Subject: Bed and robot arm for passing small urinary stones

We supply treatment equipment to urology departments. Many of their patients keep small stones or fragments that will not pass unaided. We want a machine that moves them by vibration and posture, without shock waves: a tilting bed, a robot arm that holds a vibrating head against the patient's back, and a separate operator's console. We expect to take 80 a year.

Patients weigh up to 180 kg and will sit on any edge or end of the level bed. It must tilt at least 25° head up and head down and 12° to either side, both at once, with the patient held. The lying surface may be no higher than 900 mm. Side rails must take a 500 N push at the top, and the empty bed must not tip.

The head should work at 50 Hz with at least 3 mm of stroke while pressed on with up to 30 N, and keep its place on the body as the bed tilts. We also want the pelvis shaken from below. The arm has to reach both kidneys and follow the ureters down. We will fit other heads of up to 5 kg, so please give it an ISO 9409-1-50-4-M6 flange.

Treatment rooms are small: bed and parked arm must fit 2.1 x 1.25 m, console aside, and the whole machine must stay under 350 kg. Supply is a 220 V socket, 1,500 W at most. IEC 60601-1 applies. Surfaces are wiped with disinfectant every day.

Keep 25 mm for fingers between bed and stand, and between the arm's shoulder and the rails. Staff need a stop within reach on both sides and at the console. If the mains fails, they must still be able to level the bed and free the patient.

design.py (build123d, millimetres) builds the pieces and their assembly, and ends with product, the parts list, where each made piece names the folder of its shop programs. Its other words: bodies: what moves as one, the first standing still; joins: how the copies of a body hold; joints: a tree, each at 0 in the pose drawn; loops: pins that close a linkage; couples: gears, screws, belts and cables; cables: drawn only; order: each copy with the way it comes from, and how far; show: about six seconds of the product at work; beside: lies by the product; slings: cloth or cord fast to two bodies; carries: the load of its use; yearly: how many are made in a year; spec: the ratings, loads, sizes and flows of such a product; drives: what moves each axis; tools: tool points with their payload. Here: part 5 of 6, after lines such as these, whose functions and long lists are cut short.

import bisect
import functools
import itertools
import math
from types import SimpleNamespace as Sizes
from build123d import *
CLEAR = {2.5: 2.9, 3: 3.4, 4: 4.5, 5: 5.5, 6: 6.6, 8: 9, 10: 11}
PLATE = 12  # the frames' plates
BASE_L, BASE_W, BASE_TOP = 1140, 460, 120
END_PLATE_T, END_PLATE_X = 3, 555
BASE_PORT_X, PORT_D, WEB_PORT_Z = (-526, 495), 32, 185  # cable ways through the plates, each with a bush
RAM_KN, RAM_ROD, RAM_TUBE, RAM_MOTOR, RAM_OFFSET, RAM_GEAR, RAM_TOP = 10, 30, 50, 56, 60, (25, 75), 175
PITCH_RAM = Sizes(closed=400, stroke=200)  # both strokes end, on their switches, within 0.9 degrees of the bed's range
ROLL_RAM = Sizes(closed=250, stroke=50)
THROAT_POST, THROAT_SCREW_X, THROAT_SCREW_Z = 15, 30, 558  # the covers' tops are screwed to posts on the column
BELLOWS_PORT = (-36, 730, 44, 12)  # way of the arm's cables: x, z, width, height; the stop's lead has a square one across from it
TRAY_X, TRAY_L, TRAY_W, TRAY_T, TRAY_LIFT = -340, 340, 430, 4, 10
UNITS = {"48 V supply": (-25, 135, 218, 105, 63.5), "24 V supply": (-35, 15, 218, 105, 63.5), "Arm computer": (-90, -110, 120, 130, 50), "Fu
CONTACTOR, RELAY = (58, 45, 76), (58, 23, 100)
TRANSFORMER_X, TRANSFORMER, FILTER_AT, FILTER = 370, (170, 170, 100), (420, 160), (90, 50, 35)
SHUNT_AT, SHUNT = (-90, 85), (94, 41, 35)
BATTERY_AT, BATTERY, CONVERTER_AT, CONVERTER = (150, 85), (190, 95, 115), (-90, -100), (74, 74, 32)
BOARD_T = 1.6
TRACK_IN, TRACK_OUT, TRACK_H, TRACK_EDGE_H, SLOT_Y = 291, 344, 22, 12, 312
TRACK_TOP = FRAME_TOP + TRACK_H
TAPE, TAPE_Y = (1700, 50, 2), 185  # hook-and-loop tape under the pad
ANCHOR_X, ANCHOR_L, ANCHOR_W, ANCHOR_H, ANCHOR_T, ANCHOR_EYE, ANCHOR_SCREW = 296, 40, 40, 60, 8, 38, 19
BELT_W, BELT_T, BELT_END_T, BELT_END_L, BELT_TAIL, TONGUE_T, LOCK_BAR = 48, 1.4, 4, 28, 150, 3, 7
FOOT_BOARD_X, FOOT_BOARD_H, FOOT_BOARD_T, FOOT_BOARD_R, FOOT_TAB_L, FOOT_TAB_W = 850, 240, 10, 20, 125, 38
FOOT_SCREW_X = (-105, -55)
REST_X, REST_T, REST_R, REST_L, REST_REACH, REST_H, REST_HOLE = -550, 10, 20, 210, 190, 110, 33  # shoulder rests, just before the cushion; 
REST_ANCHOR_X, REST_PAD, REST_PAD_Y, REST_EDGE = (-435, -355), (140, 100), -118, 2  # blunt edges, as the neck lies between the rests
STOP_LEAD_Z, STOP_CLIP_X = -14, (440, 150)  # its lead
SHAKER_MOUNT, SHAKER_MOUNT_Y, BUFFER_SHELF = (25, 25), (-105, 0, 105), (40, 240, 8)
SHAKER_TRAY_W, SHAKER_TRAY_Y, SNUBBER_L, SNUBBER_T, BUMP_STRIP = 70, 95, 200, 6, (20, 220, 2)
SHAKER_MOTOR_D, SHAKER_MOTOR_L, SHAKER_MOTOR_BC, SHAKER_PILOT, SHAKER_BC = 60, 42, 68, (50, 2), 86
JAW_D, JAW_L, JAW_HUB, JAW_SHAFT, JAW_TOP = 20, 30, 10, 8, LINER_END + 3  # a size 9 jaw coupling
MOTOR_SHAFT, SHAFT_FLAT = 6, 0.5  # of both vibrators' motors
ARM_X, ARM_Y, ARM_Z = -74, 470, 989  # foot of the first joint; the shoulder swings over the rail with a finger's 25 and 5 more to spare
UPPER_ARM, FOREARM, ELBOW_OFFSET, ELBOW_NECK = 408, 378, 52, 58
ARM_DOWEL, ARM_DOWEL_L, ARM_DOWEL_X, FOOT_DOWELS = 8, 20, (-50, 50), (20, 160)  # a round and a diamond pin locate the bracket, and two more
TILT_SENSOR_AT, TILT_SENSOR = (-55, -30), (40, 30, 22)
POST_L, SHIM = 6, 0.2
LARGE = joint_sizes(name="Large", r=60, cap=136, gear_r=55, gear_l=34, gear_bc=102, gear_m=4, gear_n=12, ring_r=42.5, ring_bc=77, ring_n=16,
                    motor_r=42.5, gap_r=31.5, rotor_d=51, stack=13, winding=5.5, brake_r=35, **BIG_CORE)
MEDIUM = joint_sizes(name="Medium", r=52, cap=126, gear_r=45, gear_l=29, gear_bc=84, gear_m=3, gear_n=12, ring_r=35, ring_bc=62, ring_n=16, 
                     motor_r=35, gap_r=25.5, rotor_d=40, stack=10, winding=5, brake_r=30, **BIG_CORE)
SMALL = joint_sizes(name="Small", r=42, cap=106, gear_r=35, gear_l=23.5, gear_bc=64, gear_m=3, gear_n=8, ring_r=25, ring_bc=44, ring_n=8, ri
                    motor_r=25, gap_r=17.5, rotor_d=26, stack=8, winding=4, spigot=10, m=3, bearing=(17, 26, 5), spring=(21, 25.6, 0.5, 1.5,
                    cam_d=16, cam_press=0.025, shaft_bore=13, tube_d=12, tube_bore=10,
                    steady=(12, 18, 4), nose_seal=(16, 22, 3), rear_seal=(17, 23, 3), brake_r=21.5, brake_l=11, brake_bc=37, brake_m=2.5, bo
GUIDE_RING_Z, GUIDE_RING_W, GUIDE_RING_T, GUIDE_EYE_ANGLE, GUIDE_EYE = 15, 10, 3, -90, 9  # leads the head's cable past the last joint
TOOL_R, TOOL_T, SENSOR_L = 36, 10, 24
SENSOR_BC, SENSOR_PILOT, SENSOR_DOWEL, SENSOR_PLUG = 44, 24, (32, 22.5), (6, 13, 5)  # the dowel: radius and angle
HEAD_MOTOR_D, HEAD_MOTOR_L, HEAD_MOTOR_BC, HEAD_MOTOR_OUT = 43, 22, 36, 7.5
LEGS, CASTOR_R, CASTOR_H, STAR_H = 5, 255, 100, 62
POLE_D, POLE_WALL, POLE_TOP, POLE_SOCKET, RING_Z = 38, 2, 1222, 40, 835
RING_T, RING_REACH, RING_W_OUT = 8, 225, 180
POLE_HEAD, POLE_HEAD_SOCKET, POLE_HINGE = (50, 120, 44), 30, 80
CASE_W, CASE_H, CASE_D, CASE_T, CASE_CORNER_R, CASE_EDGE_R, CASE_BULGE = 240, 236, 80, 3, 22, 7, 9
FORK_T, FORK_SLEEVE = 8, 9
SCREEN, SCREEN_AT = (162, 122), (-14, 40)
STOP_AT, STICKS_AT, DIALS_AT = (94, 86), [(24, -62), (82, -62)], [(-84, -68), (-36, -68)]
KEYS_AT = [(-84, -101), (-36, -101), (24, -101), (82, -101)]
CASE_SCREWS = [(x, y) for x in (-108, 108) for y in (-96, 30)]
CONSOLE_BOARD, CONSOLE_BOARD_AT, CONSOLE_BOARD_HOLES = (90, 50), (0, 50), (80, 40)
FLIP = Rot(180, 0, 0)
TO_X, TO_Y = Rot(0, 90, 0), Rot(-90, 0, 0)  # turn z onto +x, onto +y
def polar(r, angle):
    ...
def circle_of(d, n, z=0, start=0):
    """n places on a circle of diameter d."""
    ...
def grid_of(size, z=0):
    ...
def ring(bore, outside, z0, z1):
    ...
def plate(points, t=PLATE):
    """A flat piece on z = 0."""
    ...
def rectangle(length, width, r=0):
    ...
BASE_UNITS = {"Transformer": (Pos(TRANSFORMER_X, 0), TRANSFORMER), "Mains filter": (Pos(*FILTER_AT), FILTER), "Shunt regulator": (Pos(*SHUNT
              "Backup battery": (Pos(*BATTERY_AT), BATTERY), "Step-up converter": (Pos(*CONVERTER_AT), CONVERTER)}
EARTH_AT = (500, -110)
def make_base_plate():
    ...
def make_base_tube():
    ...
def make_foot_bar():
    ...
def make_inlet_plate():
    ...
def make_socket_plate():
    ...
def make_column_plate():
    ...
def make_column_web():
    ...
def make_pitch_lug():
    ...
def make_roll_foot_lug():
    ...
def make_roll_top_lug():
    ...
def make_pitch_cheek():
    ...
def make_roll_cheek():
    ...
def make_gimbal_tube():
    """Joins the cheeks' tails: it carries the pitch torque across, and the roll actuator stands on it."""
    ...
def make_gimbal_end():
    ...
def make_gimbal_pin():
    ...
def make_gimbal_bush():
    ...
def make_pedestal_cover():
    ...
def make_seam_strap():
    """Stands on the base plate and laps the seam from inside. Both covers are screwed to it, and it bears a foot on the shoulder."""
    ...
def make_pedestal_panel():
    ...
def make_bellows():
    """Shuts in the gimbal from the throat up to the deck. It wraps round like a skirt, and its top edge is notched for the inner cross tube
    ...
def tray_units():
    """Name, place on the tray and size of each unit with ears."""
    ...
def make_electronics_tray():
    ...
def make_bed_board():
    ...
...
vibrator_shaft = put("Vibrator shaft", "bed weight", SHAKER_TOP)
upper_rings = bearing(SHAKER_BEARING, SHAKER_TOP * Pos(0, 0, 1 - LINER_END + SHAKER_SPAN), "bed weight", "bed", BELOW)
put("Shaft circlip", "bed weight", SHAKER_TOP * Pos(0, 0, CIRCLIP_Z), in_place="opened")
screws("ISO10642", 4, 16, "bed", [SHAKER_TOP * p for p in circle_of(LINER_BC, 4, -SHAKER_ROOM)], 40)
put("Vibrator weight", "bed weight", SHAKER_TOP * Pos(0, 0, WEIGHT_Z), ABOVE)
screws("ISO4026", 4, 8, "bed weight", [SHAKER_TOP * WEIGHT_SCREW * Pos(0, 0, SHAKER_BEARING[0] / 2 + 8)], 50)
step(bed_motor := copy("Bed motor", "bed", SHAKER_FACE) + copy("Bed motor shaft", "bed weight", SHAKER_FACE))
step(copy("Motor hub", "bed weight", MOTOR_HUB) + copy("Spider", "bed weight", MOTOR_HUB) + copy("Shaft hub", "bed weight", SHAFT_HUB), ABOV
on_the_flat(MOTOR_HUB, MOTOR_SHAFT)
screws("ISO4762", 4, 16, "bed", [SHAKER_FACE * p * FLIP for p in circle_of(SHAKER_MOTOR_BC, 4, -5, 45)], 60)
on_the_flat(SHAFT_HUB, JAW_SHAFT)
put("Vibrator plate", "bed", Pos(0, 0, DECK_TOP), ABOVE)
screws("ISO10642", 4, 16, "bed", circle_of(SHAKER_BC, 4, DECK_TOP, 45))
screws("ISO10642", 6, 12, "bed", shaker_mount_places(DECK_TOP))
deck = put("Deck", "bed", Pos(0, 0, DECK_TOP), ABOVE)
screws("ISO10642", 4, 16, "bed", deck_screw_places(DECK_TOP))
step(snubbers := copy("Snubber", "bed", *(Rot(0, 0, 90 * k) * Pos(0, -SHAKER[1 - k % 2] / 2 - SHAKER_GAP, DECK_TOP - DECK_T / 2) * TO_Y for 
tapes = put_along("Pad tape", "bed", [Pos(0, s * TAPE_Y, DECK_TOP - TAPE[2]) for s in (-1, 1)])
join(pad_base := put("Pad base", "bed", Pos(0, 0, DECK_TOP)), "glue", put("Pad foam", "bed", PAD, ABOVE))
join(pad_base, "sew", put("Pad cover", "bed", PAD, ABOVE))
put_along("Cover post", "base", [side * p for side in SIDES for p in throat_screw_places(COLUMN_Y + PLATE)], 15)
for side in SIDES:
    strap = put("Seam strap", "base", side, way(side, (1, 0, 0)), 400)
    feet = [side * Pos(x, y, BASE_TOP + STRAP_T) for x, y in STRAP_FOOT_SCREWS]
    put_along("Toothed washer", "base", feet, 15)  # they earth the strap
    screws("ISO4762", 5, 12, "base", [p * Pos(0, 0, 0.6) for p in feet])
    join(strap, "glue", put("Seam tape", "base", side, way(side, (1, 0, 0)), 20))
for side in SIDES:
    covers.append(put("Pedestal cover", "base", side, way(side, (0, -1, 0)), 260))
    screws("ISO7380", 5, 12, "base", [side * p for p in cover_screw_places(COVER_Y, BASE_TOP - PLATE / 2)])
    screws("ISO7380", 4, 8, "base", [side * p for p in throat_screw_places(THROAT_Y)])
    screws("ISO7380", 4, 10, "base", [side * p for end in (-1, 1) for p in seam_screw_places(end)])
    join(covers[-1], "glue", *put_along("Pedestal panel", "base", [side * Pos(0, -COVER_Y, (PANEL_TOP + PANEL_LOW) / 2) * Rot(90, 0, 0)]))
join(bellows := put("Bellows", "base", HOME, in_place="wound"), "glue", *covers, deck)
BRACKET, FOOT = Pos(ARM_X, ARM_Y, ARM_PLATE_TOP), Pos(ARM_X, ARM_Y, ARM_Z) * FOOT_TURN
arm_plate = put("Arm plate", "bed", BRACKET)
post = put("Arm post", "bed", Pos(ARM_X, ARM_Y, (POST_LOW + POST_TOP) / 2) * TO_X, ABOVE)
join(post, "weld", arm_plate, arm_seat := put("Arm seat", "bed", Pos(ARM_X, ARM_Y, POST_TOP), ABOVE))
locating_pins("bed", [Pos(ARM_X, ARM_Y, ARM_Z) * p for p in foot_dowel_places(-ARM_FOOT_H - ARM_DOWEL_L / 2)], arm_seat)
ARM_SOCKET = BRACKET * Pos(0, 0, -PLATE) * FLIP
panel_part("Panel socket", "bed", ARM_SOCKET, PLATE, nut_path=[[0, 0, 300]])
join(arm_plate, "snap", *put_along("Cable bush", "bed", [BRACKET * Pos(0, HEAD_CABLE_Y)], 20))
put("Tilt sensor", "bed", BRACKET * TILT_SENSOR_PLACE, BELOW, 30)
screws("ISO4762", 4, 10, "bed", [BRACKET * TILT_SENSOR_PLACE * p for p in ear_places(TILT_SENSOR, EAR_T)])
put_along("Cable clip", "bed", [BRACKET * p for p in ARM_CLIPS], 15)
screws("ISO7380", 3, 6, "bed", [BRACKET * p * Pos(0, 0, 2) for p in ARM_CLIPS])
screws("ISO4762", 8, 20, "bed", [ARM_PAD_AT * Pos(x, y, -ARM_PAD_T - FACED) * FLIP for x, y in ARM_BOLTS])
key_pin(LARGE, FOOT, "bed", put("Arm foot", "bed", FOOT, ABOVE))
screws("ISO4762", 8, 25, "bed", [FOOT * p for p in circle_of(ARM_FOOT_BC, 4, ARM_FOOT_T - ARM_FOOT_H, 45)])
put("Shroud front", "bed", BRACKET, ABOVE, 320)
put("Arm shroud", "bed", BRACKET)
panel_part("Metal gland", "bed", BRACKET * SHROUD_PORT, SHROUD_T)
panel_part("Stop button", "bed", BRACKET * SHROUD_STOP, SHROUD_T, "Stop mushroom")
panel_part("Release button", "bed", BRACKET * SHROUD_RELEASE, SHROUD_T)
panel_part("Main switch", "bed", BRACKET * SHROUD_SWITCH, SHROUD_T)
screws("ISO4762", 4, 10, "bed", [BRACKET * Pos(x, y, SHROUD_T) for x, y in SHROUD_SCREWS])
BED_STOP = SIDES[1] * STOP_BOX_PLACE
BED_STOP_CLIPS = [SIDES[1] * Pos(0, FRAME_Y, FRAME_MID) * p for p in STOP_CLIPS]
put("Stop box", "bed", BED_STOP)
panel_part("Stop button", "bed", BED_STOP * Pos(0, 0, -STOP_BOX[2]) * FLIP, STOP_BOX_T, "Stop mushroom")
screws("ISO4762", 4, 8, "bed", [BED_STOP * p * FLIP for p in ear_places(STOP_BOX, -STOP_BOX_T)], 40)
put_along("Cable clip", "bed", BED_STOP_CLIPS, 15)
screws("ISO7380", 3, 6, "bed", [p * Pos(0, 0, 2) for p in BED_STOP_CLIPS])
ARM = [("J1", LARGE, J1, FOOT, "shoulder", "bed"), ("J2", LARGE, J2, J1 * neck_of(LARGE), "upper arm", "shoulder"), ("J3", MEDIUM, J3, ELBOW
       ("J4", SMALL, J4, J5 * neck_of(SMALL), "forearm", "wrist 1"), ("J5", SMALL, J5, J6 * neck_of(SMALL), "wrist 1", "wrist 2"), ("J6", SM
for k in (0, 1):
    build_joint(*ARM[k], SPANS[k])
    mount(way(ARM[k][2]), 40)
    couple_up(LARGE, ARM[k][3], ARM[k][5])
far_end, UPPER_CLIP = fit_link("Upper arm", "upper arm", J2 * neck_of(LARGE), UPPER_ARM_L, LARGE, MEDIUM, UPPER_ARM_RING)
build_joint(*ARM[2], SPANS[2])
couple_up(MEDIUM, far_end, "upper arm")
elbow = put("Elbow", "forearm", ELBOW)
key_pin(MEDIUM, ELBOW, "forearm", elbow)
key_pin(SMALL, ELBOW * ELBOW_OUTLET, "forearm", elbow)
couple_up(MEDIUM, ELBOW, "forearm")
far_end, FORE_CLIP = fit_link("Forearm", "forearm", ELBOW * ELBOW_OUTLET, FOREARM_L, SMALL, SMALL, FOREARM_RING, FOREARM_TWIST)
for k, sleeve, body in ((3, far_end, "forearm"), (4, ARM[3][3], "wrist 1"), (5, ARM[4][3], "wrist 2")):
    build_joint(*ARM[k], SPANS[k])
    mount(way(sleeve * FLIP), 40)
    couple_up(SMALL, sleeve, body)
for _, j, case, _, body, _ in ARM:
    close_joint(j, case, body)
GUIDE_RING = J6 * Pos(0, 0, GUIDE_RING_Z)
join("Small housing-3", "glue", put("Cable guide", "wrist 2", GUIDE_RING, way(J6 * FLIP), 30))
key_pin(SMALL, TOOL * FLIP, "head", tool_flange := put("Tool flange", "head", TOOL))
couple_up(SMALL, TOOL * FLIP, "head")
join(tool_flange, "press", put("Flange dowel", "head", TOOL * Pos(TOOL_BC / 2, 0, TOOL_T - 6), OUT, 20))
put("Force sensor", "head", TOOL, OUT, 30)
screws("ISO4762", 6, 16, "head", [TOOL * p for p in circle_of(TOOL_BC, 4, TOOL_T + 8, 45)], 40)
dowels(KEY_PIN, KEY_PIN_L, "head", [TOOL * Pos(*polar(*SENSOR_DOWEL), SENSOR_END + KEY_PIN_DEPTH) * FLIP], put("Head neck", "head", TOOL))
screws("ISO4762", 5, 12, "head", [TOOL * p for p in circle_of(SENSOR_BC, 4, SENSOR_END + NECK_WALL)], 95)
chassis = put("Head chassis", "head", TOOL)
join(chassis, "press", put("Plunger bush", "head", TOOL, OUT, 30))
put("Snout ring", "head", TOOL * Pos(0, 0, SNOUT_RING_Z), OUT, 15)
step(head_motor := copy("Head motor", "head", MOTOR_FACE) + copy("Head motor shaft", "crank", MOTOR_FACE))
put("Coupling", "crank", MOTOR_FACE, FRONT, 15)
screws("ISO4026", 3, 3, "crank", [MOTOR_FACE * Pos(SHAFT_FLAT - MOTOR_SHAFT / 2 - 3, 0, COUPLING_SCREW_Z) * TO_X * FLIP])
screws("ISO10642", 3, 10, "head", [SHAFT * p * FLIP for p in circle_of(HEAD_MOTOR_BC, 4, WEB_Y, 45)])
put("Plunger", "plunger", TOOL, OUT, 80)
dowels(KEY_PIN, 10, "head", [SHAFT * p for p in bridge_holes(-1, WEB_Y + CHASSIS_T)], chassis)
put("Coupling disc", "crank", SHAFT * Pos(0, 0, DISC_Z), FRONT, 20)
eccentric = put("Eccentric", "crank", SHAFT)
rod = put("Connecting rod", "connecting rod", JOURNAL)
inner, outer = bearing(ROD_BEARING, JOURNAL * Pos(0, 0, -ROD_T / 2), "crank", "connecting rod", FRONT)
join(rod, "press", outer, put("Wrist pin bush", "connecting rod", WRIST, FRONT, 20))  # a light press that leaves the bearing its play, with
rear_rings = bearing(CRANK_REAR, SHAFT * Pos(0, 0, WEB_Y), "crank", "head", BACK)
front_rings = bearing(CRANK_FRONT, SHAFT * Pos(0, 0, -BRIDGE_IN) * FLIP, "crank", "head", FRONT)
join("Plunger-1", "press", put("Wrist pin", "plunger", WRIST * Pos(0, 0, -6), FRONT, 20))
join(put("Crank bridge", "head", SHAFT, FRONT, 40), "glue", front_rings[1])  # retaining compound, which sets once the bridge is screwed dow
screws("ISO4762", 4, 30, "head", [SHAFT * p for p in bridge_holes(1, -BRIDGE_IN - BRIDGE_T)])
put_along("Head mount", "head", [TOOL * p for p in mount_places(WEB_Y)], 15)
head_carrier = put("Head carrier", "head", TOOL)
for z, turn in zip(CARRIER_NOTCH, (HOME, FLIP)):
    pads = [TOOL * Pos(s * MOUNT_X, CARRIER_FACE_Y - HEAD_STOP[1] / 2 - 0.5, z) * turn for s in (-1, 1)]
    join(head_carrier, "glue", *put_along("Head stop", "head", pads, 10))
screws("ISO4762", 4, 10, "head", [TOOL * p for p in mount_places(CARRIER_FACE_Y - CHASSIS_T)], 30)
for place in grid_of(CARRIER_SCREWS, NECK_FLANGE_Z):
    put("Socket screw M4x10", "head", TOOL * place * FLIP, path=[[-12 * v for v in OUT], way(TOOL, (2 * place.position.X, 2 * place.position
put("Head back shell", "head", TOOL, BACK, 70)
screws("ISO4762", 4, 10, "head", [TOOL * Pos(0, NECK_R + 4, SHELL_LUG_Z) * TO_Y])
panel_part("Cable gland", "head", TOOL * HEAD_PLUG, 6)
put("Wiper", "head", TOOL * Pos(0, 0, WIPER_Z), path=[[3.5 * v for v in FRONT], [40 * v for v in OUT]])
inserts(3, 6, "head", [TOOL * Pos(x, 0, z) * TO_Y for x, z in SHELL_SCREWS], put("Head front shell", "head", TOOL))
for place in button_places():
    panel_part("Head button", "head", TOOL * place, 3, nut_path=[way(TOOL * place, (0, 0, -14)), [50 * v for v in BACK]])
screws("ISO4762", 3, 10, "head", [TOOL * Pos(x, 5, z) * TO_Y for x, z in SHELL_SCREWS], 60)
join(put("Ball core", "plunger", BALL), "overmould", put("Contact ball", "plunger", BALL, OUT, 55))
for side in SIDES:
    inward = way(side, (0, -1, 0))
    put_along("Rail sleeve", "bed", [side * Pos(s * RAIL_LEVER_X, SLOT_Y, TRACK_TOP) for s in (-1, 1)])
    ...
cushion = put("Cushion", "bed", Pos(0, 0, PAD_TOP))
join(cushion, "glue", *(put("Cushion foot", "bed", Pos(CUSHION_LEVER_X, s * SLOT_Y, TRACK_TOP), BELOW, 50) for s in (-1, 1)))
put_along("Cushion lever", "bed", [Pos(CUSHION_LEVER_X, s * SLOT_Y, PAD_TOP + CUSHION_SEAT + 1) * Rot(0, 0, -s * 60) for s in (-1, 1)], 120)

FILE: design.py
for k, (belt, rows) in enumerate(BELTS.items()):
    x, y, _ = rows[0][0]
    foot = Pos(math.copysign(ANCHOR_X, x), 0, TRACK_TOP) * SIDES[y < 0] * Pos(0, SLOT_Y - ANCHOR_SCREW)
    eye = foot * Pos(0, ANCHOR_T, ANCHOR_EYE) * TO_Y * Rot(0, 0, 180)
    put("Belt anchor", "bed", foot, ABOVE)
    screws("ISO10642", 8, 20, "bed", [foot * Pos(0, ANCHOR_SCREW, ANCHOR_T)])
    end = tongue_place(*(BUCKLES + TONGUES)[k])
    catch = [name for piece in (("Buckle", "Buckle button") if y > 0 else ("Belt tongue", "Belt adjuster")) for name in copy(piece, "bed", end)]
    step(copy("Belt end", "bed", eye * Rot(0, 0, -BELT_END_TURNS.get(belt, 0))) + copy(belt, "bed", HOME) + catch, ABOVE)
    put_along("Belt knob", "bed", [eye * Pos(0, 0, BELT_END_T)], 20)
FOOT_BOARD = Pos(FOOT_BOARD_X, 0, TRACK_TOP)

foot_board = put("Foot board", "bed", FOOT_BOARD, ABOVE)
screws("ISO4762", 8, 25, "bed", washers(8, "bed", [FOOT_BOARD * Pos(x, s * SLOT_Y, FOOT_BOARD_T) for x in FOOT_SCREW_X for s in (-1, 1)]))
join(foot_board, "glue", *put_along("Foot pad", "bed", [FOOT_BOARD * facing((0, 0, 108), (0, 1, 0), (-1, 0, 0))]))
for side, turn in zip(SIDES, (HOME, FLIP)):  # the shoulder rests, each on two belt anchors
    feet = [Pos(x, 0, TRACK_TOP) * side * Pos(0, SLOT_Y - ANCHOR_SCREW) for x in REST_ANCHOR_X]
    put_along("Belt anchor", "bed", feet)
    screws("ISO10642", 8, 20, "bed", [p * Pos(0, ANCHOR_SCREW, ANCHOR_T) for p in feet])
    place = Pos(REST_X, 0, TRACK_TOP + ANCHOR_EYE + REST_HOLE) * turn * Pos(0, SLOT_Y - ANCHOR_SCREW + ANCHOR_T)
    shoulder_rest = put("Shoulder rest", "bed", place, ABOVE)
    screws("ISO4762", 8, 20, "bed", washers(8, "bed", [p * Pos(0, ANCHOR_T + REST_T, ANCHOR_EYE) * TO_Y for p in feet]))
    join(shoulder_rest, "glue", *put_along("Shoulder pad", "bed", [place * facing((REST_T, REST_PAD_Y, 0), (0, 1, 0), (1, 0, 0))]))

# ---- Console
made("cast iron", WHITE, "Console base")
made("stainless steel 304", "stainless steel", "Console pole")
made("aluminium 6061-T6", "aluminium", "Console ring", "Ring collar", "Pole head")
made("PA12", WHITE, "Console case", "Console back")
CASTOR = "twin wheel castor 75 with brake, M10 stem"
bought("Castor", CASTOR, "PA6 and steel", "#c9c9c4 plastic", 130, [thread(Pos(0, 0, 14), 10, 14, True)])
bought("Castor wheels", CASTOR, "PA6 and TPE", "#4a4b4c plastic", 110)
bought("Touch screen", "touch panel 8 inch, 24 V 8 W, RS-485", "glass and ABS", "#3d464e plastic", 550)
bought("Joystick", "four-way joystick switch 22 mm, 24 V 2 A", "PA6 and rubber", BLACK, 45, panel_thread("Joystick"))
bought("Dial", "rotary encoder 3.3 V with aluminium knob", "aluminium", "chrome", 45, panel_thread("Dial"))
bought("Key", "toggle switch 8 mm, 24 V 2 A", "brass", "nickel", 6, panel_thread("Key"))
begin("console")
put("Console base", "base", STAR)
castors = []
for place, turn in zip(circle_of(2 * CASTOR_R, LEGS), (200, 150, 40, 30, -20)):
    step(castor := copy("Castor", "base", STAR * place * Rot(0, 0, turn)) + copy("Castor wheels", "base", STAR * place * Rot(0, 0, turn)), BELOW, 30)
    castors.append(castor[1])
put("Console pole", "base", CONSOLE * Pos(0, 0, POLE_LOW), ABOVE, 60)
screws("ISO4026", 6, 12, "base", [STAR * POLE_SCREW * Pos(0, 0, 12)])
SHELF, POLE_END = CONSOLE * Pos(0, 0, RING_Z), CONSOLE * Pos(0, 0, POLE_TOP)
put("Ring collar", "base", SHELF, ABOVE, POLE_TOP - RING_Z + 30)
screws("ISO4026", 6, 12, "base", [SHELF * Pos(POLE_D / 2 + 12, 0, -10) * TO_X])
put("Console ring", "base", SHELF, ABOVE, POLE_TOP - RING_Z + 10)
screws("ISO10642", 4, 16, "base", [SHELF * p for p in circle_of(RING_SCREWS, 3, RING_T, 90)])
put("Pole head", "base", POLE_END, ABOVE, 40)
POLE_STUD = 20
bought("Pole knob", f"star knob 28, M6 x {POLE_STUD}", "PA6", BLACK, 12, [thread(HOME, 6, POLE_STUD, True)])
put_along("Pole knob", "base", [POLE_END * Pos(0, POLE_D / 2 + POLE_STUD, -15) * TO_Y], 20)
begin("console case")
case = put("Console case", "base", CASE)
SCREEN_PLACE, BEHIND = CASE * Pos(*SCREEN_AT, -CASE_T), way(CASE * FLIP)
inserts(3, 6, "base", [SCREEN_PLACE * p * FLIP for p in grid_of(SCREEN_SCREWS, -8)] + [CASE * Pos(x, y, CASE_T - CASE_D) * FLIP for x, y in CASE_SCREWS], case)
put("Touch screen", "base", SCREEN_PLACE, BEHIND, 90)
screws("ISO4762", 3, 8, "base", [SCREEN_PLACE * p * FLIP for p in grid_of(SCREEN_SCREWS, -10)], 80)
panel_part("Stop button", "base", CASE * Pos(*STOP_AT), CASE_T, "Stop mushroom")
for piece, places in (("Joystick", STICKS_AT), ("Dial", DIALS_AT), ("Key", KEYS_AT)):
    for at in places:
        panel_part(piece, "base", CASE * Pos(*at), CASE_T)
begin("console back")
CONSOLE_BOARD_PLACE = CASE * Pos(*CONSOLE_BOARD_AT, CASE_T + 7 - CASE_D)
inserts(3, 6, "base", [CONSOLE_BOARD_PLACE * p for p in grid_of(CONSOLE_BOARD_HOLES)], put("Console back", "base", CASE))
panel_part("Metal gland", "base", CASE * CASE_PORT, CASE_T)
put("Console board", "base", CONSOLE_BOARD_PLACE, way(CASE), 20)
screws("ISO4762", 3, 6, "base", [CONSOLE_BOARD_PLACE * p for p in grid_of(CONSOLE_BOARD_HOLES, BOARD_T)])
mount(BEHIND, 40)
screws("ISO4762", 3, 8, "base", [CASE * Pos(x, y, -CASE_D) * FLIP for x, y in CASE_SCREWS])
mount(way(CASE), 60)
bought("Fork sleeve", f"spacer sleeve 6.4 x {FORK_SLEEVE} x {FORK_T}", "steel", "zinc steel", 2)  # takes the screw's preload off the nylon
FORK_FACES = [CASE * CASE_HINGE * p for p in fork_screw_places(POLE_HEAD[0] / 2 + FORK_T)]
put_along("Fork sleeve", "base", FORK_FACES, 15)
fork_seats = washers(6, "base", FORK_FACES)
screws("ISO7380", 6, 20, "base", fork_seats[::2])
put_along("Pole knob", "base", fork_seats[1::2], 30)
mount((-1, 0, 0), 300)


# Rails
#   220 V, 6.8 A: inlet with switch and fuses -> filter -> isolating transformer -> both supplies; earth to the base plate and on to the bed frame
#   48 V, 10 A: 48 V supply -> 10 A fuse -> an NC pole of contactor 3 -> contactors 1 and 2 in series -> arm socket -> the six drive boards in a chain, beside a CAN pair
#       the wires are 1.0 mm2 in the VH plugs up to J3, and 0.33 mm2 (AWG 22, ETFE) from there on, to suit the wrist's XH contacts
#       each wrist board has a 4 A fuse at its inlet; the shunt regulator behind the contactors burns what the arm gives back as it sinks or brakes
#   24 V, 27 A: 24 V supply -> the other NC pole of contactor 3 -> the second poles of contactors 1 and 2 -> bed board (24.7 A at most)
#       this trunk and the battery's two leads to it are 2 x 4 mm2, for 34 A; at the bed board each pole is spliced to four 1.0 mm2 tails, one to each VH contact
#   24 V, buffered: 24 V supply -> backup battery -> 3 A fuse -> main switch -> 2 A fuses -> arm computer with tilt sensor (1 A), safety relay with release button (0.5 A), console (0.5 A)
#       with the main switch off nothing hangs on the battery, and it charges; if the mains goes with the switch on, the computer shuts the battery off after ten idle minutes,
#       and switching off and on wakes it
#   release: while the release button is held, contactor 3 changes both rails over to the battery, the 48 V by way of the step-up converter (3 A), ahead of contactors 1 and 2,
#       so that every stop button still cuts them. The computer reads the button, resets the safety relay once the stops are twisted free, and does no more than level the bed,
#       one axis at a time, and open the brakes with the arm's weight borne, so that a hand lifts the head away
#   12 V and 3.3 V: made on each board
# Loads
#   J1 to J3 (9.2 A) motors, brakes and both encoders: each joint's Large drive board, by its motor, brake and encoder leads
#   J4 to J6 (3 A) motors, brakes and both encoders: each joint's Small drive board, likewise
#   force sensor: on the 48 V and CAN chain after J6, through the tool flange to the socket in its pilot; it and the console board end the CAN line, with 120 ohms each
#   tilt sensor: on the computer's lead (CAN and fused 24 V) at the arm's plug; it closes the loop of both bed axes, and tells the arm where down is
#   pitch and roll actuators (7.5 A): each a 10 A output and two direction signals of the bed board; bed vibrator (6.5 A): its 8 A output and speed signal
#   head vibrator (3.2 A) and both hand-guiding buttons: the bed board, by the white cable outside the arm
#   touch screen, joysticks, dials and keys: the console board -> green cable -> arm computer
#   stop buttons on console, arm shroud and near rim: both contacts of each, in series -> safety relay, which drops contactors 1 and 2 and watches their mirror contacts;
#       the brakes close without power. The relay tells the computer its state, and closes again only on the computer's reset, asked for at the console or by the release button
#   release button: in the lead of the shroud's stop button; one contact -> the coil of contactor 3, the other -> the computer, by the relay's lead
#   mirror contact of contactor 3 -> the computer, which moves nothing if it and the release button disagree, or if the button is found held at the start
#   main switch: a two-core lead from the fuse block and back; the battery's mains-fail and shutdown signals: a lead to the computer
CABLES = []
MAINS, TRUNK, LINE, WIRE = 7, 9, 5, 2  # diameters: mains cords, the 24 V trunk, sheathed leads, single wires
RED, BLUE, DARK, EARTH = "#c0281e plastic", "#2f5fa8 plastic", "black rubber", "#7fae2e plastic"


def on(body, frame, *stations):
    """Stations of a cable on one body: (x, y, z), with three more numbers where it runs a given way."""
    return [(body, point(frame, *s[:3]), way(frame, s[3:]) if s[3:] else None) for s in stations]


def cable(d, finish, stations):
    through = []
    for k, (body, at, heading) in enumerate(stations):
        if heading is None:
            before, here, after = (Vector(stations[n][1]) for n in (k - 1, k, k + 1))
            heading = (here - before).normalized() + (after - here).normalized()
        through.append([body, at, [round(v, 4) for v in Vector(*heading).normalized()]])
    CABLES.append({"d": d, "finish": finish, "through": through})


def backward(stations):
    return [(body, at, heading and [-v for v in heading]) for body, at, heading in reversed(stations)]


def terminal(unit, across, row=0):
    """Leaves a unit's terminal strip upward."""
    sizes = {name: size for name, (_, size) in BASE_UNITS.items()} | {name: size for name, _, size in tray_units()}
    length, _, high = sizes[unit.rstrip("-123")]
    return on("base", UNIT_AT[unit] * Pos(length / 2 - 12 + row, across, high), (0, 0, 0, 0, 0, 1), (0, 0, 7.5, 0, 0, 1))


def bridge(d, finish, first, last, rise=35):
    """An arch between two terminals."""
    (body, a, _), (_, b, _) = first[-1], last[-1]
    cable(d, finish, first + on(body, HOME, ((a[0] + b[0]) / 2, (a[1] + b[1]) / 2, max(a[2], b[2]) + rise, b[0] - a[0], b[1] - a[1], 0)) + backward(last))


def bed_port(name):
    return on("base", BED_BOARD_PLACE * Pos(*BED_PORTS[name], BOARD_T), (0, 0, 0, 0, 0, 1), (0, 0, 25, 0, 0, 1))


def tap_of(x, y):
    return on("base", UNIT_AT["Transformer"], (x, y, TRANSFORMER[2], 0, 0, 1), (x, y, TRANSFORMER[2] + 5, 0, 0, 1))


# ---- In the pedestal
INLET_PORT, SOCKET_PORT = BASE_PORT_X[1], BASE_PORT_X[0]
inlet_back = END_PLATE_X + END_PLATE_T - 26
cable(MAINS, DARK, on("base", HOME, (inlet_back, 5, 70, -1, 0, 0), (INLET_PORT, 5, 108, 0, 0, 1), (INLET_PORT, 5, 150, 0, 0, 1), (480, 80, 215)) + backward(terminal("Mains filter", 12)))
cable(3, EARTH, on("base", HOME, (inlet_back, -6, 70, -1, 0, 0), (INLET_PORT, -6, 108, 0, 0, 1), (INLET_PORT, -6, 125, 0, 0, 1), (497, -50, 150), (EARTH_AT[0], EARTH_AT[1] + 6, BASE_TOP + 2, 0, -1, -0.3)))
bridge(MAINS, DARK, terminal("Mains filter", -12), tap_of(20, 40))
for y, unit, across in ((7, "48 V supply-1", -42), (-7, "24 V supply-1", -38)):
    cable(MAINS, DARK, tap_of(-44, y) + on("base", HOME, (285, y, 250, -1, 0, 0), (40, y, WEB_PORT_Z - 5, -1, 0, 0), (-30, y, WEB_PORT_Z - 5, -1, 0, 0), (-170, y * 4 + 20, 275, -1, 0, 0)) + backward(terminal(unit, across)))
for d, finish, y, z, out, last in ((TRUNK, BLUE, 9, 3, 10, terminal("24 V supply-1", -15)), (TRUNK, BLUE, 0, 9, -20, terminal("Contactor-3", -15, -3.5)),
                                   (4, BLUE, 0, 2, -30, terminal("Fuse block-1", -2, 4)), (3, GREY, 0, -11, -38, terminal("Arm computer-1", -28))):
    cable(d, finish, terminal("Backup battery", out) + on("base", HOME, (180, y + 25, 290 + z, -1, -0.4, -0.2), (40, y, WEB_PORT_Z + z, -1, 0, 0), (-30, y, WEB_PORT_Z + z, -1, 0, 0),
                                                          (-120, 3 * y - 12, 280 + z, -1, 0, 0.2)) + backward(last))
bridge(LINE, RED, terminal("48 V supply-1", -10), terminal("Fuse block-1", 14), 80)
bridge(LINE, RED, terminal("Fuse block-1", 8), terminal("Contactor-3", 15, -3.5), 55)
bridge(TRUNK, BLUE, terminal("24 V supply-1", 38), terminal("Contactor-3", 15, 3.5), 70)
bridge(LINE, RED, terminal("Contactor-3", 8, 3.5), terminal("Contactor-1", 14, 3.5), 95)
bridge(TRUNK, BLUE, terminal("Contactor-3", 1, 3.5), terminal("Contactor-1", 6, 3.5), 85)
bridge(4, BLUE, terminal("Contactor-3", -8, 3.5), terminal("Step-up converter", -15), 30)
bridge(4, RED, terminal("Step-up converter", 15), terminal("Contactor-1", 14, -3.5), 70)
bridge(LINE, RED, terminal("Contactor-1", -14), terminal("Contactor-2", 14))
bridge(TRUNK, BLUE, terminal("Contactor-1", -6), terminal("Contactor-2", 6), 45)
bridge(TRUNK, BLUE, terminal("Contactor-2", -6), bed_port("supply"), 90)
bridge(4, RED, terminal("Contactor-2", -18), terminal("Shunt regulator", 0), 30)
bridge(4, BLUE, terminal("Fuse block-1", -13), terminal("Arm computer-1", 50))
bridge(3, BLUE, terminal("Fuse block-1", 3), terminal("Safety relay-1", 6))
bridge(3, DARK, terminal("Safety relay-1", -6, 5), terminal("Contactor-2", 0), 25)
bridge(3, DARK, terminal("Safety relay-1", -2, 5), terminal("Contactor-1", 0), 75)
bridge(3, DARK, terminal("Safety relay-1", -6), terminal("Contactor-3", 8, -3.5), 14)
bridge(3, GREY, terminal("Safety relay-1", 6, -5), terminal("Arm computer-1", 40), 30)
bridge(3, GREY, terminal("Contactor-3", 0, -3.5), terminal("Arm computer-1", 10), 65)
bridge(4, GREY, terminal("Arm computer-1", -45), bed_port("bus"))
socket_back = 18 - END_PLATE_X - END_PLATE_T
for y, unit, *at in ((5, "Fuse block-1", -7), (0, "Safety relay-1", 3, 5), (-5, "Arm computer-1", 25)):
    cable(4, GREY, on("base", HOME, (socket_back, y, 70, 1, 0, 0), (SOCKET_PORT, y, 86, 0, 0, 1), (SOCKET_PORT, y, 170, 0, 0, 1), (-450, y - 45, 255, 1, 0, 0)) + backward(terminal(unit, *at)))
cable(LINE, DARK, bed_port("pitch") + on("base", HOME, (-190, -80, 245), (-30, -8, WEB_PORT_Z + 5, 1, 0, 0), (30, -8, WEB_PORT_Z + 5, 1, 0, 0), (215, -35, 190))
      + on("pitch actuator", PITCH_FOOT * Pos(-RAM_OFFSET / 2, -RAM_MOTOR / 2 - 5, sum(RAM_GEAR) / 2), (0, -12, 0, 0, 1, 0), (0, 0, 0, 0, 1, 0)))


def up_the_gimbal(y):
    """Rises clear of the gimbal's tails, and enters it from below with a slack bow, near both axes."""
    return on("base", HOME, (-212, y - 40, 330), (-205, y - 10, 470), (-130, y, 510)) + on("gimbal", HOME, (-44, y, 595, 0, 0, 1))


cable(LINE, DARK, bed_port("roll") + up_the_gimbal(-75) + on("gimbal", HOME, (-32, -52, 620), (-12, 0, 624))
      + on("roll actuator", ROLL_FOOT * Pos(-RAM_OFFSET, 0, RAM_TOP), (0, 0, 10, 0, 0, -1), (0, 0, 0, 0, 0, -1)))
cable(LINE, DARK, bed_port("bed motor") + up_the_gimbal(-90) + on("bed", HOME, (-36, -72, 648)) + on("bed", SHAKER_FACE, (*polar(SHAKER_MOTOR_D / 2, -105), -24, 0.3, 1, 0)))


def out_to_the_arm(k):
    """Under the vibrator's tray, out of the bellows, down inside the side tube, and through a clip under the arm's plate."""
    x, y, z = BELLOWS_PORT[0] + 8 * (k - 2), 10 + 12 * k, BELLOWS_PORT[1]
    return (up_the_gimbal(y) + on("bed", HOME, (x, y + 4, 690), (x, 85, z, 0, 1, 0), (x, 205, z, 0, 1, 0), (ARM_X + 6 + 15 * k, 275, ARM_PLATE_TOP - 30, 0, 1, -0.2))
            + on("bed", BRACKET * ARM_CLIPS[k] * Pos(11.5, 0, 5), (0, 8, 0, 0, -1, 0), (0, -8, 0, 0, -1, 0)))


for k, (finish, first) in enumerate(((DARK, terminal("Contactor-2", -14)), (GREY, terminal("Arm computer-1", -10)))):
    x = 7 * k - 3.5
    cable(6, finish, first + out_to_the_arm(k) + on("bed", BRACKET, (3 * x, -28, -52, 0, 1, 0)) + on("bed", ARM_SOCKET, (x, 0, 10, 0, 0, -1)))
STOP_BACK, RELEASE_BACK, SWITCH_BACK = (BRACKET * place * Pos(0, 0, -PANEL_PARTS[piece][1])
                                        for place, piece in ((SHROUD_STOP, "Stop button"), (SHROUD_RELEASE, "Release button"), (SHROUD_SWITCH, "Main switch")))
cable(6, GREY, terminal("Safety relay-1", 0) + out_to_the_arm(3) + on("bed", BRACKET, (58, 0, -35), (24, HEAD_CABLE_Y - 26, -54), (7, HEAD_CABLE_Y, -PLATE - 8, 0, 0, 1),
                                                                      (7, HEAD_CABLE_Y, 20, 0, 0, 1), (20, 82, SHROUD_H - 80, 0, 0, 1)) + on("bed", STOP_BACK, (0, 0, 0, 0, 0, 1)))
cable(3, GREY, on("bed", STOP_BACK, (0, 5, 0, 0, 0, -1), (0, 22, -11, 0, 1, 0)) + on("bed", RELEASE_BACK, (0, -18, -17, 0, 1, 0), (0, 0, 0, 0, 0, 1)))
cable(4, BLUE, terminal("Fuse block-1", -8, -4.5) + out_to_the_arm(4) + on("bed", BRACKET, (80, 10, -35), (30, HEAD_CABLE_Y, -54), (0, HEAD_CABLE_Y + 9, -PLATE - 8, 0, 0, 1),
                                                                           (0, HEAD_CABLE_Y + 9, 20, 0, 0, 1)) + on("bed", SWITCH_BACK, (8, 0, 4, -1, 0, 0)))
cable(4, GREY, terminal("Safety relay-1", -4, -5) + up_the_gimbal(-105) + on("bed", HOME, (-40, -108, 685), (BELLOWS_PORT[0], -150, BELLOWS_PORT[1], 0, -1, 0), (BELLOWS_PORT[0], -205, BELLOWS_PORT[1], 0, -1, 0),
                                                                             (-55, -275, 699))
      + [station for clip in reversed(BED_STOP_CLIPS) for station in on("bed", clip * Pos(11.5, 0, 5), (0, 8, 0, 0, -1, 0), (0, -8, 0, 0, -1, 0))]
      + on("bed", BED_STOP, (15, -54, -51, 1, 0, 0), (48, -26, -51, 0, 1, 0.1), (44, -2, -28), (22, 0, STOP_LEAD_Z, -1, 0, 0), (8, 0, STOP_LEAD_Z, -1, 0, 0)))
cable(3, GREY, on("bed", BRACKET * TILT_SENSOR_PLACE, (TILT_SENSOR[0] / 2 - 12, 0, TILT_SENSOR[2], 0, 0, 1))
      + on("bed", BRACKET, (-30, -10, -56)) + on("bed", ARM_SOCKET, (-2, -5, 10, 0, 0, -1)))
cable(3, EARTH, on("base", HOME, (EARTH_AT[0] - 6, EARTH_AT[1], BASE_TOP + 2, -1, 0, 0.3), (380, -115, 150), (290, -60, 230), (215, -30, 440), (130, -50, 510))
      + on("gimbal", HOME, (44, -60, 595, 0, 0, 1)) + on("bed", HOME, (40, -70, 690)) + on("bed", BED_STUD, (0, -6, 1, 0, 1, -0.3)))


# ---- Through the arm: 48 V, its return and the CAN pair run side by side from board to board
def through_the_tube(j, case, case_body, output_body, k):
    """From the output sleeve up the cable tube, and over into the hub's sockets."""
    x, y, top = (-0.8, 1.2, -0.8)[k], 2.3 * (k - 1), j.board1
    u, v, _ = (ports(j)["hub CAN" if k == 2 else "hub"] * Pos(1, (-1.5, 1.5, 0)[k])).position
    return (on(output_body, case, (x, y, j.spigot + 2, 0, 0, 1))
            + on(case_body, case, (x, y, top + 4, 0, 0, 1), ((x + u) / 2, (y + v) / 2, top + 10.8, u - x, v - y, 0), (u, v, top + 4, 0, 0, -1), (u, v, top, 0, 0, -1)))


def down_the_neck(j, case, body, k):
    """From the rim socket over the board's edge, down beside the motor, and out through the neck."""
    rim, out, y = case * ports(j)["rim"], 11, 2.5 * (k - 1)
    return (on(body, rim, (-2.5, y, j.board1, 0, 0, 1), (-2.5, y, j.board1 + 3, 0, 0, 1), (3.9, y, j.board1 + 9.4, 1, 0, 0), (10.3, y, j.board1 + 3, 0, 0, -1))
            + on(body, case, (*polar(j.board_r + 4, -43 + 4.5 * (k - 1)), j.board - 9), (*polar(j.r - 7.5, -22 + 4.5 * (k - 1)), j.h + 19), (j.r, y - 6, j.h + 6)))


def along_link(body, first, last, k):
    return on(body, first, (8, 2.5 * k, 60)) + on(body, last, (8, 2.5 * k, 60))


for k, finish in enumerate((RED, DARK, GREY)):
    tubes = [through_the_tube(j, case, case_body, output_body, k) for _, j, case, _, case_body, output_body in ARM]
    necks = [down_the_neck(j, case, case_body, k) for _, j, case, _, case_body, _ in ARM]
    cable(WIRE, finish, on("bed", ARM_SOCKET, (0, 2.5 * (k - 1), -18, 0, 0, -1), (6, 2.5 * (k - 1), -150)) + tubes[0])
    cable(WIRE, finish, necks[0] + tubes[1])
    cable(WIRE, finish, necks[1] + along_link("upper arm", J2 * neck_of(LARGE), J3 * neck_of(MEDIUM), k) + backward(necks[2]))
    cable(WIRE, finish, backward(tubes[2]) + on("forearm", ELBOW, (4, 2.5 * k, -30), (30, 2.5 * k, -ELBOW_OFFSET))
          + along_link("forearm", ELBOW * ELBOW_OUTLET, J4 * neck_of(SMALL), k) + backward(necks[3]))
    cable(WIRE, finish, backward(tubes[3]) + backward(necks[4]))
    cable(WIRE, finish, backward(tubes[4]) + backward(necks[5]))
    cable(WIRE, finish, backward(tubes[5]) + on("head", TOOL, (0, 2.5 * (k - 1), TOOL_T - 3 - SENSOR_PLUG[2], 0, 0, 1)))


def over_the_edge(j, case, body, port, start):
    """A lead that climbs past the board's edge and drops into its socket."""
    frame = case * ports(j)[port]
    edge = j.board_r + 2.2 - Vector(ports(j)[port].position).length
    return start + on(body, frame, (edge, 0, j.board - 1, 0, 0, 1), (edge, 0, j.board1 + 1.5, 0, 0, 1), (edge - 5, 0, j.board1 + 6.5, -1, 0, 0), (edge - 10, 0, j.board1 + 1.5, 0, 0, -1),
                      (edge - 10, 0, j.board1, 0, 0, -1))


for _, j, case, _, body, _ in ARM:
    for phase, finish in enumerate((RED, DARK, BLUE)):
        hole = case * lead_hole(j, 0) * Pos(*polar(0.95, 120 * phase))
        start = on(body, hole, (0, 0, j.stack1 + j.winding, 0, 0, 1), (0, 0, j.wall1 + 2, 0, 0, 1))
        cable(1.6, finish, over_the_edge(j, case * Rot(0, 0, 4 * (phase - 1)), body, "motor", start))
    cable(1.5, DARK, over_the_edge(j, case, body, "brake", on(body, case, (0, j.brake_r, j.wall1 + 4, 0, 1, 0))))
    cable(1.5, GREY, over_the_edge(j, case, body, "encoder", on(body, case, (-8, -math.sqrt((j.post_bc / 2 + 3.5) ** 2 - 64), j.brake1 + 1, 0.6, -1, 0.5))))

# ---- The white cable to the head, with a loop at shoulder, elbow and wrist
cable(6, "#ecebe4 plastic", bed_port("head") + out_to_the_arm(2) + on("bed", BRACKET, (36, 0, -35), (6, HEAD_CABLE_Y - 28, -54))
      + on("bed", BRACKET, (-7, HEAD_CABLE_Y, -PLATE - 8, 0, 0, 1), (-18, HEAD_CABLE_Y, 150, 0, 0, 1))
      + on("bed", BRACKET * SHROUD_PORT, (0, 0, -12, 0, 0, 1), (0, 0, 22, 0, 0, 1)) + on("bed", HOME, (-120, 665, 973), (-150, 620, 1053))
      + on("shoulder", HOME, (-152, 588, 1118), (-130, 578, 1167), (-80, 573, 1186), (-5, 565, 1188))
      + on("upper arm", HOME, (70, 552, 1171), (106, 542, 1113), (116, 534, 1053), (80, 540, 1018), (36, 528, 1068), (48, 498, 1183))
      + on("upper arm", UPPER_CLIP, (0, 0, -8, 0, 0, 1), (0, 0, 8, 0, 0, 1)) + on("upper arm", HOME, (95, 494, 1382), (126, 488, 1443), (124, 482, 1514))
      + on("forearm", HOME, (104, 460, 1563), (68, 439, 1551), (10, 451, 1541), (-62, 423, 1574))
      + on("forearm", FORE_CLIP, (0, 0, -8, 0, 0, 1), (0, 0, 8, 0, 0, 1))
      + on("forearm", HOME, (-141, 302, 1675), (-188, 336, 1664), (-187, 349, 1604), (-174, 307, 1586), (-172, 267, 1645), (-148, 252, 1722),
           (-98, 238, 1733), (-46, 237, 1659))  # a bow that hangs beside the forearm: J4 and J5 wind it on, and J6 draws it through the eye
      + on("wrist 1", HOME, (-9, 187, 1657), (11, 146, 1698), (-9, 116, 1733), (-51, 105, 1749))
      + on("wrist 2", HOME, (-101, 96, 1729)) + on("wrist 2", J6, (-36, 36, 103), (-50, 0, 82), (-37, -31, 62), (-13, -47, 43))
      + on("wrist 2", GUIDE_RING, (*GUIDE_EYE_AT, GUIDE_RING_W / 2, 0.2, 0, -1))
      + on("head", TOOL, (-50, -14, 25)) + on("head", TOOL * HEAD_PLUG, (0, 0, 24, 0, 0, -1), (0, 0, -10, 0, 0, -1))
      + on("head", TOOL, (-53, 13, 128), (-46, 28, 150)) + on("head", TOOL * CRANK, (-HEAD_MOTOR_D / 2, -2, 30, 1, -0.3, 0)))
for s, place in zip((-1, 1), button_places()):  # they join the white cable's cores at the motor
    cable(1.5, DARK, on("head", TOOL * place, (0, 0, -14, 0, 0, -1)) + on("head", TOOL, (s * 79, 8, 111), (s * 66, 20, 111), (s * 52, 28, 128), (s * 38, 35, 166))
          + on("head", TOOL * CRANK, (s * (HEAD_MOTOR_D / 2 - 1), -7, 34, -s, 0, 0)))


# ---- Console
def console_port(name):
    return on("base", CONSOLE_BOARD_PLACE * Pos(*CONSOLE_PORTS[name], BOARD_T), (0, 0, 0, 0, 0, 1), (0, 0, 8, 0, 0, 1))


cable(LINE, "#3f8f3a plastic", on("base", SOCKET_FACE, (0, 0, 10, 0, 0, 1), (0, 0, 40, 0, 0, 1))
      + on("base", HOME, (-720, 60, 4, -1, 1, 0), (-860, 440, 4, -1, 1.2, 0), (-1060, 490, 30), (-1170, 420, 260), (-1228, 338, 600))
      + on("base", SHELF, (10, RING_HOLE_Y + 8, 0), (36, -72, 118), (42, -92, 225))
      + on("base", CASE * CASE_PORT, (0, 0, 24, 0, 0, -1), (0, 0, -12, 0, 0, -1)) + on("base", CASE, (60, -50, -56), (40, 0, -42)) + backward(console_port("cable")))
x, y = SCREEN_AT[0] + 60, SCREEN_AT[1] + 30
cable(3, GREY, on("base", CASE, (x, y, -CASE_T - SCREEN_CASE[2], 0, 0, -1)) + backward(console_port("screen")))
for piece, at, port in (("Stop button", STOP_AT, "stop"), *zip(["Joystick"] * 2, STICKS_AT, ("left stick", "right stick")), *zip(["Dial"] * 2, DIALS_AT, ("left dial", "right dial")),
                        *(("Key", at, "keys") for at in KEYS_AT)):
    deep, end = PANEL_PARTS[piece][1], console_port(port)
    x, y = (a + b for a, b in zip(CONSOLE_BOARD_AT, CONSOLE_PORTS[port]))
    low = -deep - 14 if piece != "Key" else -58
    cable(WIRE, GREY, on("base", CASE, (*at, -deep, 0, 0, -1), (0.8 * at[0] + 0.2 * x, 0.8 * at[1] + 0.2 * y, min(low, -45)), (0.15 * at[0] + 0.85 * x, 0.15 * at[1] + 0.85 * y, -46)) + backward(end))

SHOW = [{"move": {"J1": -17, "J2": 0, "J3": 50, "J4": 78, "J5": 7, "J6": 5}, "seconds": 1.5},
        {"move": {"J1": 1, "J2": -23, "J3": 73, "J4": 86, "J5": -3, "J6": -35, "bed pitch": -18, "bed roll": 10, "head vibrator": 1080, "bed vibrator": 1080}, "seconds": 1.5},
        {"move": {"J1": 30, "J2": 25, "J3": 19, "J4": 56, "J5": 22, "J6": 20, "bed pitch": 14, "bed roll": -6, "head vibrator": 2160, "bed vibrator": 2160}, "seconds": 2},
        {"move": {"J1": 0, "J2": 0, "J3": 0, "J4": 0, "J5": 0, "J6": 0, "bed pitch": 0, "bed roll": 0}, "seconds": 1.5}]

def copies(piece, shape):
    return [place * shape for place in PLACES[piece]]


if __name__ == "__main__":
    assembly = Compound(children=[
        *copies("Base plate", make_base_plate()),  # Base plate
        *copies("Base tube", make_base_tube()),  # Base tube
        *copies("Inlet plate", make_inlet_plate()),  # Inlet plate
        *copies("Socket plate", make_socket_plate()),  # Socket plate
        *copies("Foot bar", make_foot_bar()),  # Foot bar
        *copies("Column plate", make_column_plate()),  # Column plate
        *copies("Column web", make_column_web()),  # Column web
        *copies("Pitch lug", make_pitch_lug()),  # Pitch lug
        *copies("Levelling foot", make_levelling_foot()),  # Levelling foot
        *copies("Foot nut", make_nut(12, 18, 6)),  # Foot nut
        *copies("Cable bush", make_cable_bush()),  # Cable bush
        *copies("Mains inlet", make_mains_inlet()),  # Mains inlet
        *copies("Button screw M3x6", make_screw("ISO7380", 3, 6)),  # Button screw M3x6
        *copies("Panel socket", make_panel_part(*PANEL_PARTS["Panel socket"])),  # Panel socket
        *copies("Panel nut M16", make_nut(16, *NUTS[16][1:])),  # Panel nut M16
        *copies("Transformer", make_transformer()),  # Transformer
        *copies("Mains filter", make_unit(FILTER)),  # Mains filter
        *copies("Shunt regulator", make_unit(SHUNT)),  # Shunt regulator
        *copies("Backup battery", make_unit(BATTERY)),  # Backup battery
        *copies("Step-up converter", make_unit(CONVERTER)),  # Step-up converter
        *copies("Socket screw M4x10", make_screw("ISO4762", 4, 10)),  # Socket screw M4x10
        *copies("Earth terminal", ring(5.3, 12, 0, 1)),  # Earth terminal
        *copies("Toothed washer", ring(5.3, 10, 0, 0.6)),  # Toothed washer
        *copies("Tray spacer", ring(5.3, 12, 0, TRAY_LIFT)),  # Tray spacer
        *copies("Electronics tray", make_electronics_tray()),  # Electronics tray
        *copies("Socket screw M5x20", make_screw("ISO4762", 5, 20)),  # Socket screw M5x20
        *copies("48 V supply", make_unit(UNITS["48 V supply"][2:])),  # 48 V supply
        *copies("24 V supply", make_unit(UNITS["24 V supply"][2:])),  # 24 V supply
        *copies("Arm computer", make_unit(UNITS["Arm computer"][2:])),  # Arm computer
        *copies("Fuse block", make_unit(UNITS["Fuse block"][2:])),  # Fuse block
        *copies("Contactor", make_unit(CONTACTOR)),  # Contactor
        *copies("Safety relay", make_unit(RELAY)),  # Safety relay
        *copies("Socket screw M4x6", make_screw("ISO4762", 4, 6)),  # Socket screw M4x6
        *copies("Standoff", make_standoff()),  # Standoff
        *copies("Bed board", make_bed_board()),  # Bed board
        *copies("Socket screw M3x6", make_screw("ISO4762", 3, 6)),  # Socket screw M3x6
        *copies("Roll cheek", make_roll_cheek()),  # Roll cheek
        *copies("Gimbal tube", make_gimbal_tube()),  # Gimbal tube
        *copies("Roll foot lug", make_roll_foot_lug()),  # Roll foot lug
        *copies("Gimbal end", make_gimbal_end()),  # Gimbal end
        *copies("Pitch cheek", make_pitch_cheek()),  # Pitch cheek
        *copies("Gimbal bush", make_gimbal_bush()),  # Gimbal bush
        *copies("Gimbal pin", make_gimbal_pin()),  # Gimbal pin
        *copies("Socket screw M6x16", make_screw("ISO4762", 6, 16)),  # Socket screw M6x16
        *copies("Pitch actuator", make_ram(PITCH_RAM)),  # Pitch actuator
        *copies("Pitch actuator rod", make_ram_rod(PITCH_RAM)),  # Pitch actuator rod
        *copies("Shoulder screw", make_shoulder_screw()),  # Shoulder screw
        *copies("Lock nut M10", make_lock_nut()),  # Lock nut M10
        *copies("Roll actuator", make_ram(ROLL_RAM)),  # Roll actuator
        *copies("Roll actuator rod", make_ram_rod(ROLL_RAM)),  # Roll actuator rod
        *copies("Vibrator tray", make_vibrator_tray()),  # Vibrator tray
        *copies("Roll top lug", make_roll_top_lug()),  # Roll top lug
        *copies("Cross tube", make_cross_tube()),  # Cross tube
        *copies("Hanger", make_hanger()),  # Hanger
        *copies("Buffer shelf", make_buffer_shelf()),  # Buffer shelf
        *copies("Side tube", make_side_tube()),  # Side tube
        *copies("End bearer", make_end_bearer()),  # End bearer
        *copies("Arm pad", make_arm_pad()),  # Arm pad
        *copies("Dowel 8x20", make_dowel(ARM_DOWEL, ARM_DOWEL_L)),  # Dowel 8x20
        *copies("Diamond pin", make_diamond_pin(ARM_DOWEL, ARM_DOWEL_L)),  # Diamond pin
        *copies("Track", make_track()),  # Track
        *copies("Socket screw M4x8", make_screw("ISO4762", 4, 8)),  # Socket screw M4x8
        *copies("Slot nut", make_slot_nut()),  # Slot nut
        *copies("Rim", make_rim()),  # Rim
        *copies("Bed mount", make_rubber_mount(*SHAKER_MOUNT, 6, 10)),  # Bed mount
        *copies("Bump strip", plate(rectangle(*BUMP_STRIP[:2]), BUMP_STRIP[2])),  # Bump strip
        *copies("Vibrator housing", make_vibrator_housing()),  # Vibrator housing
        *copies("Bearing liner", make_bearing_liner()),  # Bearing liner
        *copies("Inner ring 6003", make_bearing_ring(BEARINGS["6003"], False)),  # Inner ring 6003
        *copies("Outer ring 6003", make_bearing_ring(BEARINGS["6003"], True)),  # Outer ring 6003
        *copies("Vibrator shaft", make_vibrator_shaft()),  # Vibrator shaft
        *copies("Shaft circlip", make_circlip()),  # Shaft circlip
        *copies("Vibrator weight", make_vibrator_weight()),  # Vibrator weight
        *copies("Set screw M4x8", make_screw("ISO4026", 4, 8)),  # Set screw M4x8
        *copies("Bed motor", make_motor(SHAKER_MOTOR_D, SHAKER_MOTOR_L, SHAKER_MOTOR_BC, CLEAR[4], SHAKER_MOTOR_BC + 10, SHAKER_PILOT)),  # Bed motor
        *copies("Bed motor shaft", make_motor_shaft(SHAKER_MOTOR_D, SHAKER_MOTOR_L, SHAKER_PILOT[1] + 1 + JAW_HUB)),  # Bed motor shaft
        *copies("Motor hub", make_jaw_hub(MOTOR_SHAFT, 0)),  # Motor hub
        *copies("Spider", make_spider()),  # Spider
        *copies("Shaft hub", make_jaw_hub(JAW_SHAFT, 90)),  # Shaft hub
        *copies("Set screw M4x6", make_screw("ISO4026", 4, 6)),  # Set screw M4x6
        *copies("Socket screw M4x16", make_screw("ISO4762", 4, 16)),  # Socket screw M4x16
        *copies("Vibrator plate", make_vibrator_plate()),  # Vibrator plate
        *copies("Countersunk screw M4x16", make_screw("ISO10642", 4, 16)),  # Countersunk screw M4x16
        *copies("Countersunk screw M6x12", make_screw("ISO10642", 6, 12)),  # Countersunk screw M6x12
        *copies("Deck", make_deck()),  # Deck
        *copies("Snubber", make_snubber()),  # Snubber
        *copies("Pad tape", plate(rectangle(*TAPE[:2]), TAPE[2])),  # Pad tape
        *copies("Pad base", make_pad_base()),  # Pad base
        *copies("Pad foam", make_pad_foam()),  # Pad foam
        *copies("Pad cover", make_pad_cover()),  # Pad cover
        *copies("Cover post", make_standoff(4, 7, THROAT_POST)),  # Cover post
        *copies("Seam strap", make_seam_strap()),  # Seam strap
        *copies("Seam tape", make_seam_tape()),  # Seam tape
        *copies("Pedestal cover", make_pedestal_cover()),  # Pedestal cover
        *copies("Button screw M5x12", make_screw("ISO7380", 5, 12)),  # Button screw M5x12
        *copies("Button screw M4x8", make_screw("ISO7380", 4, 8)),  # Button screw M4x8
        *copies("Button screw M4x10", make_screw("ISO7380", 4, 10)),  # Button screw M4x10
        *copies("Pedestal panel", make_pedestal_panel()),  # Pedestal panel
        *copies("Bellows", make_bellows()),  # Bellows
        *copies("Arm plate", make_arm_plate()),  # Arm plate
        *copies("Arm post", make_arm_post()),  # Arm post
        *copies("Arm seat", make_arm_seat()),  # Arm seat
        *copies("Tilt sensor", make_unit(TILT_SENSOR)),  # Tilt sensor
        *copies("Cable clip", make_cable_clip()),  # Cable clip
        *copies("Socket screw M8x20", make_screw("ISO4762", 8, 20)),  # Socket screw M8x20
        *copies("Arm foot", make_arm_foot()),  # Arm foot
        *copies("Dowel 3x8", make_dowel(3, 8)),  # Dowel 3x8
        *copies("Socket screw M8x25", make_screw("ISO4762", 8, 25)),  # Socket screw M8x25
        *copies("Shroud front", make_shroud_front()),  # Shroud front
        *copies("Arm shroud", make_arm_shroud()),  # Arm shroud
        *copies("Metal gland", make_gland()),  # Metal gland
        *copies("Panel nut M12", make_nut(12, *NUTS[12][1:])),  # Panel nut M12
        *copies("Stop button", make_panel_part(*PANEL_PARTS["Stop button"])),  # Stop button
        *copies("Stop mushroom", make_stop_mushroom()),  # Stop mushroom
        *copies("Release button", make_panel_part(*PANEL_PARTS["Release button"])),  # Release button
        *copies("Main switch", make_panel_part(*PANEL_PARTS["Main switch"])),  # Main switch
        *copies("Stop box", make_stop_box()),  # Stop box
        *copies("Large motor carrier", make_large_motor_carrier()),  # Large motor carrier
        *copies("Dowel 3x14", make_dowel(3, 14)),  # Dowel 3x14
        *copies("Large stator", make_stator_stack(LARGE)),  # Large stator
        *copies("Large windings", make_stator_windings(LARGE)),  # Large windings
        *copies("Large rotor shaft", make_large_rotor_shaft()),  # Large rotor shaft
        *copies("Large rotor", make_rotor_ring(LARGE)),  # Large rotor
        *copies("Inner ring 6805", make_bearing_ring(BEARINGS["6805"], False)),  # Inner ring 6805
        *copies("Outer ring 6805", make_bearing_ring(BEARINGS["6805"], True)),  # Outer ring 6805
        *copies("Wave spring 37", make_wave_spring(LARGE)),  # Wave spring 37
        *copies("Shim 37", make_washer(*LARGE.spring[:2], SHIM)),  # Shim 37
        *copies("Large bearing plate", make_large_bearing_plate()),  # Large bearing plate
        *copies("Shaft seal 25", make_lip_seal(*LARGE.rear_seal)),  # Shaft seal 25
        *copies("Large brake", make_brake(LARGE)),  # Large brake
        *copies("Large brake disc", make_brake_disc(LARGE)),  # Large brake disc
        *copies("Large motor ring", make_motor_ring(LARGE)),  # Large motor ring
        *copies("Large encoder reader", make_encoder_reader(LARGE)),  # Large encoder reader
        *copies("Socket screw M3x25", make_screw("ISO4762", 3, 25)),  # Socket screw M3x25
        *copies("Large flexspline", make_flexspline(LARGE)),  # Large flexspline
        *copies("Large rigid ring", make_rigid_ring(LARGE)),  # Large rigid ring
        *copies("Large wave generator", make_wave_generator(LARGE)),  # Large wave generator
        *copies("Large housing", make_large_housing()),  # Large housing
        *copies("Socket screw M4x40", make_screw("ISO4762", 4, 40)),  # Socket screw M4x40
        *copies("Large output flange", make_large_output_flange()),  # Large output flange
        *copies("Large cable tube", make_large_cable_tube()),  # Large cable tube
        *copies("Shaft seal 24", make_lip_seal(*LARGE.nose_seal)),  # Shaft seal 24
        *copies("Large flange seal", make_flange_seal(LARGE)),  # Large flange seal
        *copies("Inner ring 6703", make_bearing_ring(BEARINGS["6703"], False)),  # Inner ring 6703
        *copies("Outer ring 6703", make_bearing_ring(BEARINGS["6703"], True)),  # Outer ring 6703
        *copies("Large output ring", make_output_ring(LARGE)),  # Large output ring
        *copies("Large drive board", make_large_drive_board()),  # Large drive board
        *copies("Countersunk screw M4x10", make_screw("ISO10642", 4, 10)),  # Countersunk screw M4x10
        *copies("Large band", make_large_band()),  # Large band
        *copies("Upper arm", make_upper_arm()),  # Upper arm
        *copies("Large trim ring", make_cord_ring(2 * LARGE.sleeve_r - 2, 2)),  # Large trim ring
        *copies("Medium trim ring", make_cord_ring(2 * MEDIUM.sleeve_r - 2, 2)),  # Medium trim ring
        *copies("Button screw M3x8", make_screw("ISO7380", 3, 8)),  # Button screw M3x8
        *copies("Medium motor carrier", make_medium_motor_carrier()),  # Medium motor carrier
        *copies("Medium stator", make_stator_stack(MEDIUM)),  # Medium stator
        *copies("Medium windings", make_stator_windings(MEDIUM)),  # Medium windings
        *copies("Medium rotor shaft", make_medium_rotor_shaft()),  # Medium rotor shaft
        *copies("Medium rotor", make_rotor_ring(MEDIUM)),  # Medium rotor
        *copies("Medium bearing plate", make_medium_bearing_plate()),  # Medium bearing plate
        *copies("Medium brake", make_brake(MEDIUM)),  # Medium brake
        *copies("Medium brake disc", make_brake_disc(MEDIUM)),  # Medium brake disc
        *copies("Medium motor ring", make_motor_ring(MEDIUM)),  # Medium motor ring
        *copies("Medium encoder reader", make_encoder_reader(MEDIUM)),  # Medium encoder reader
        *copies("Medium flexspline", make_flexspline(MEDIUM)),  # Medium flexspline
        *copies("Medium rigid ring", make_rigid_ring(MEDIUM)),  # Medium rigid ring
        *copies("Medium wave generator", make_wave_generator(MEDIUM)),  # Medium wave generator
        *copies("Medium housing", make_medium_housing()),  # Medium housing
        *copies("Socket screw M3x35", make_screw("ISO4762", 3, 35)),  # Socket screw M3x35
        *copies("Medium output flange", make_medium_output_flange()),  # Medium output flange
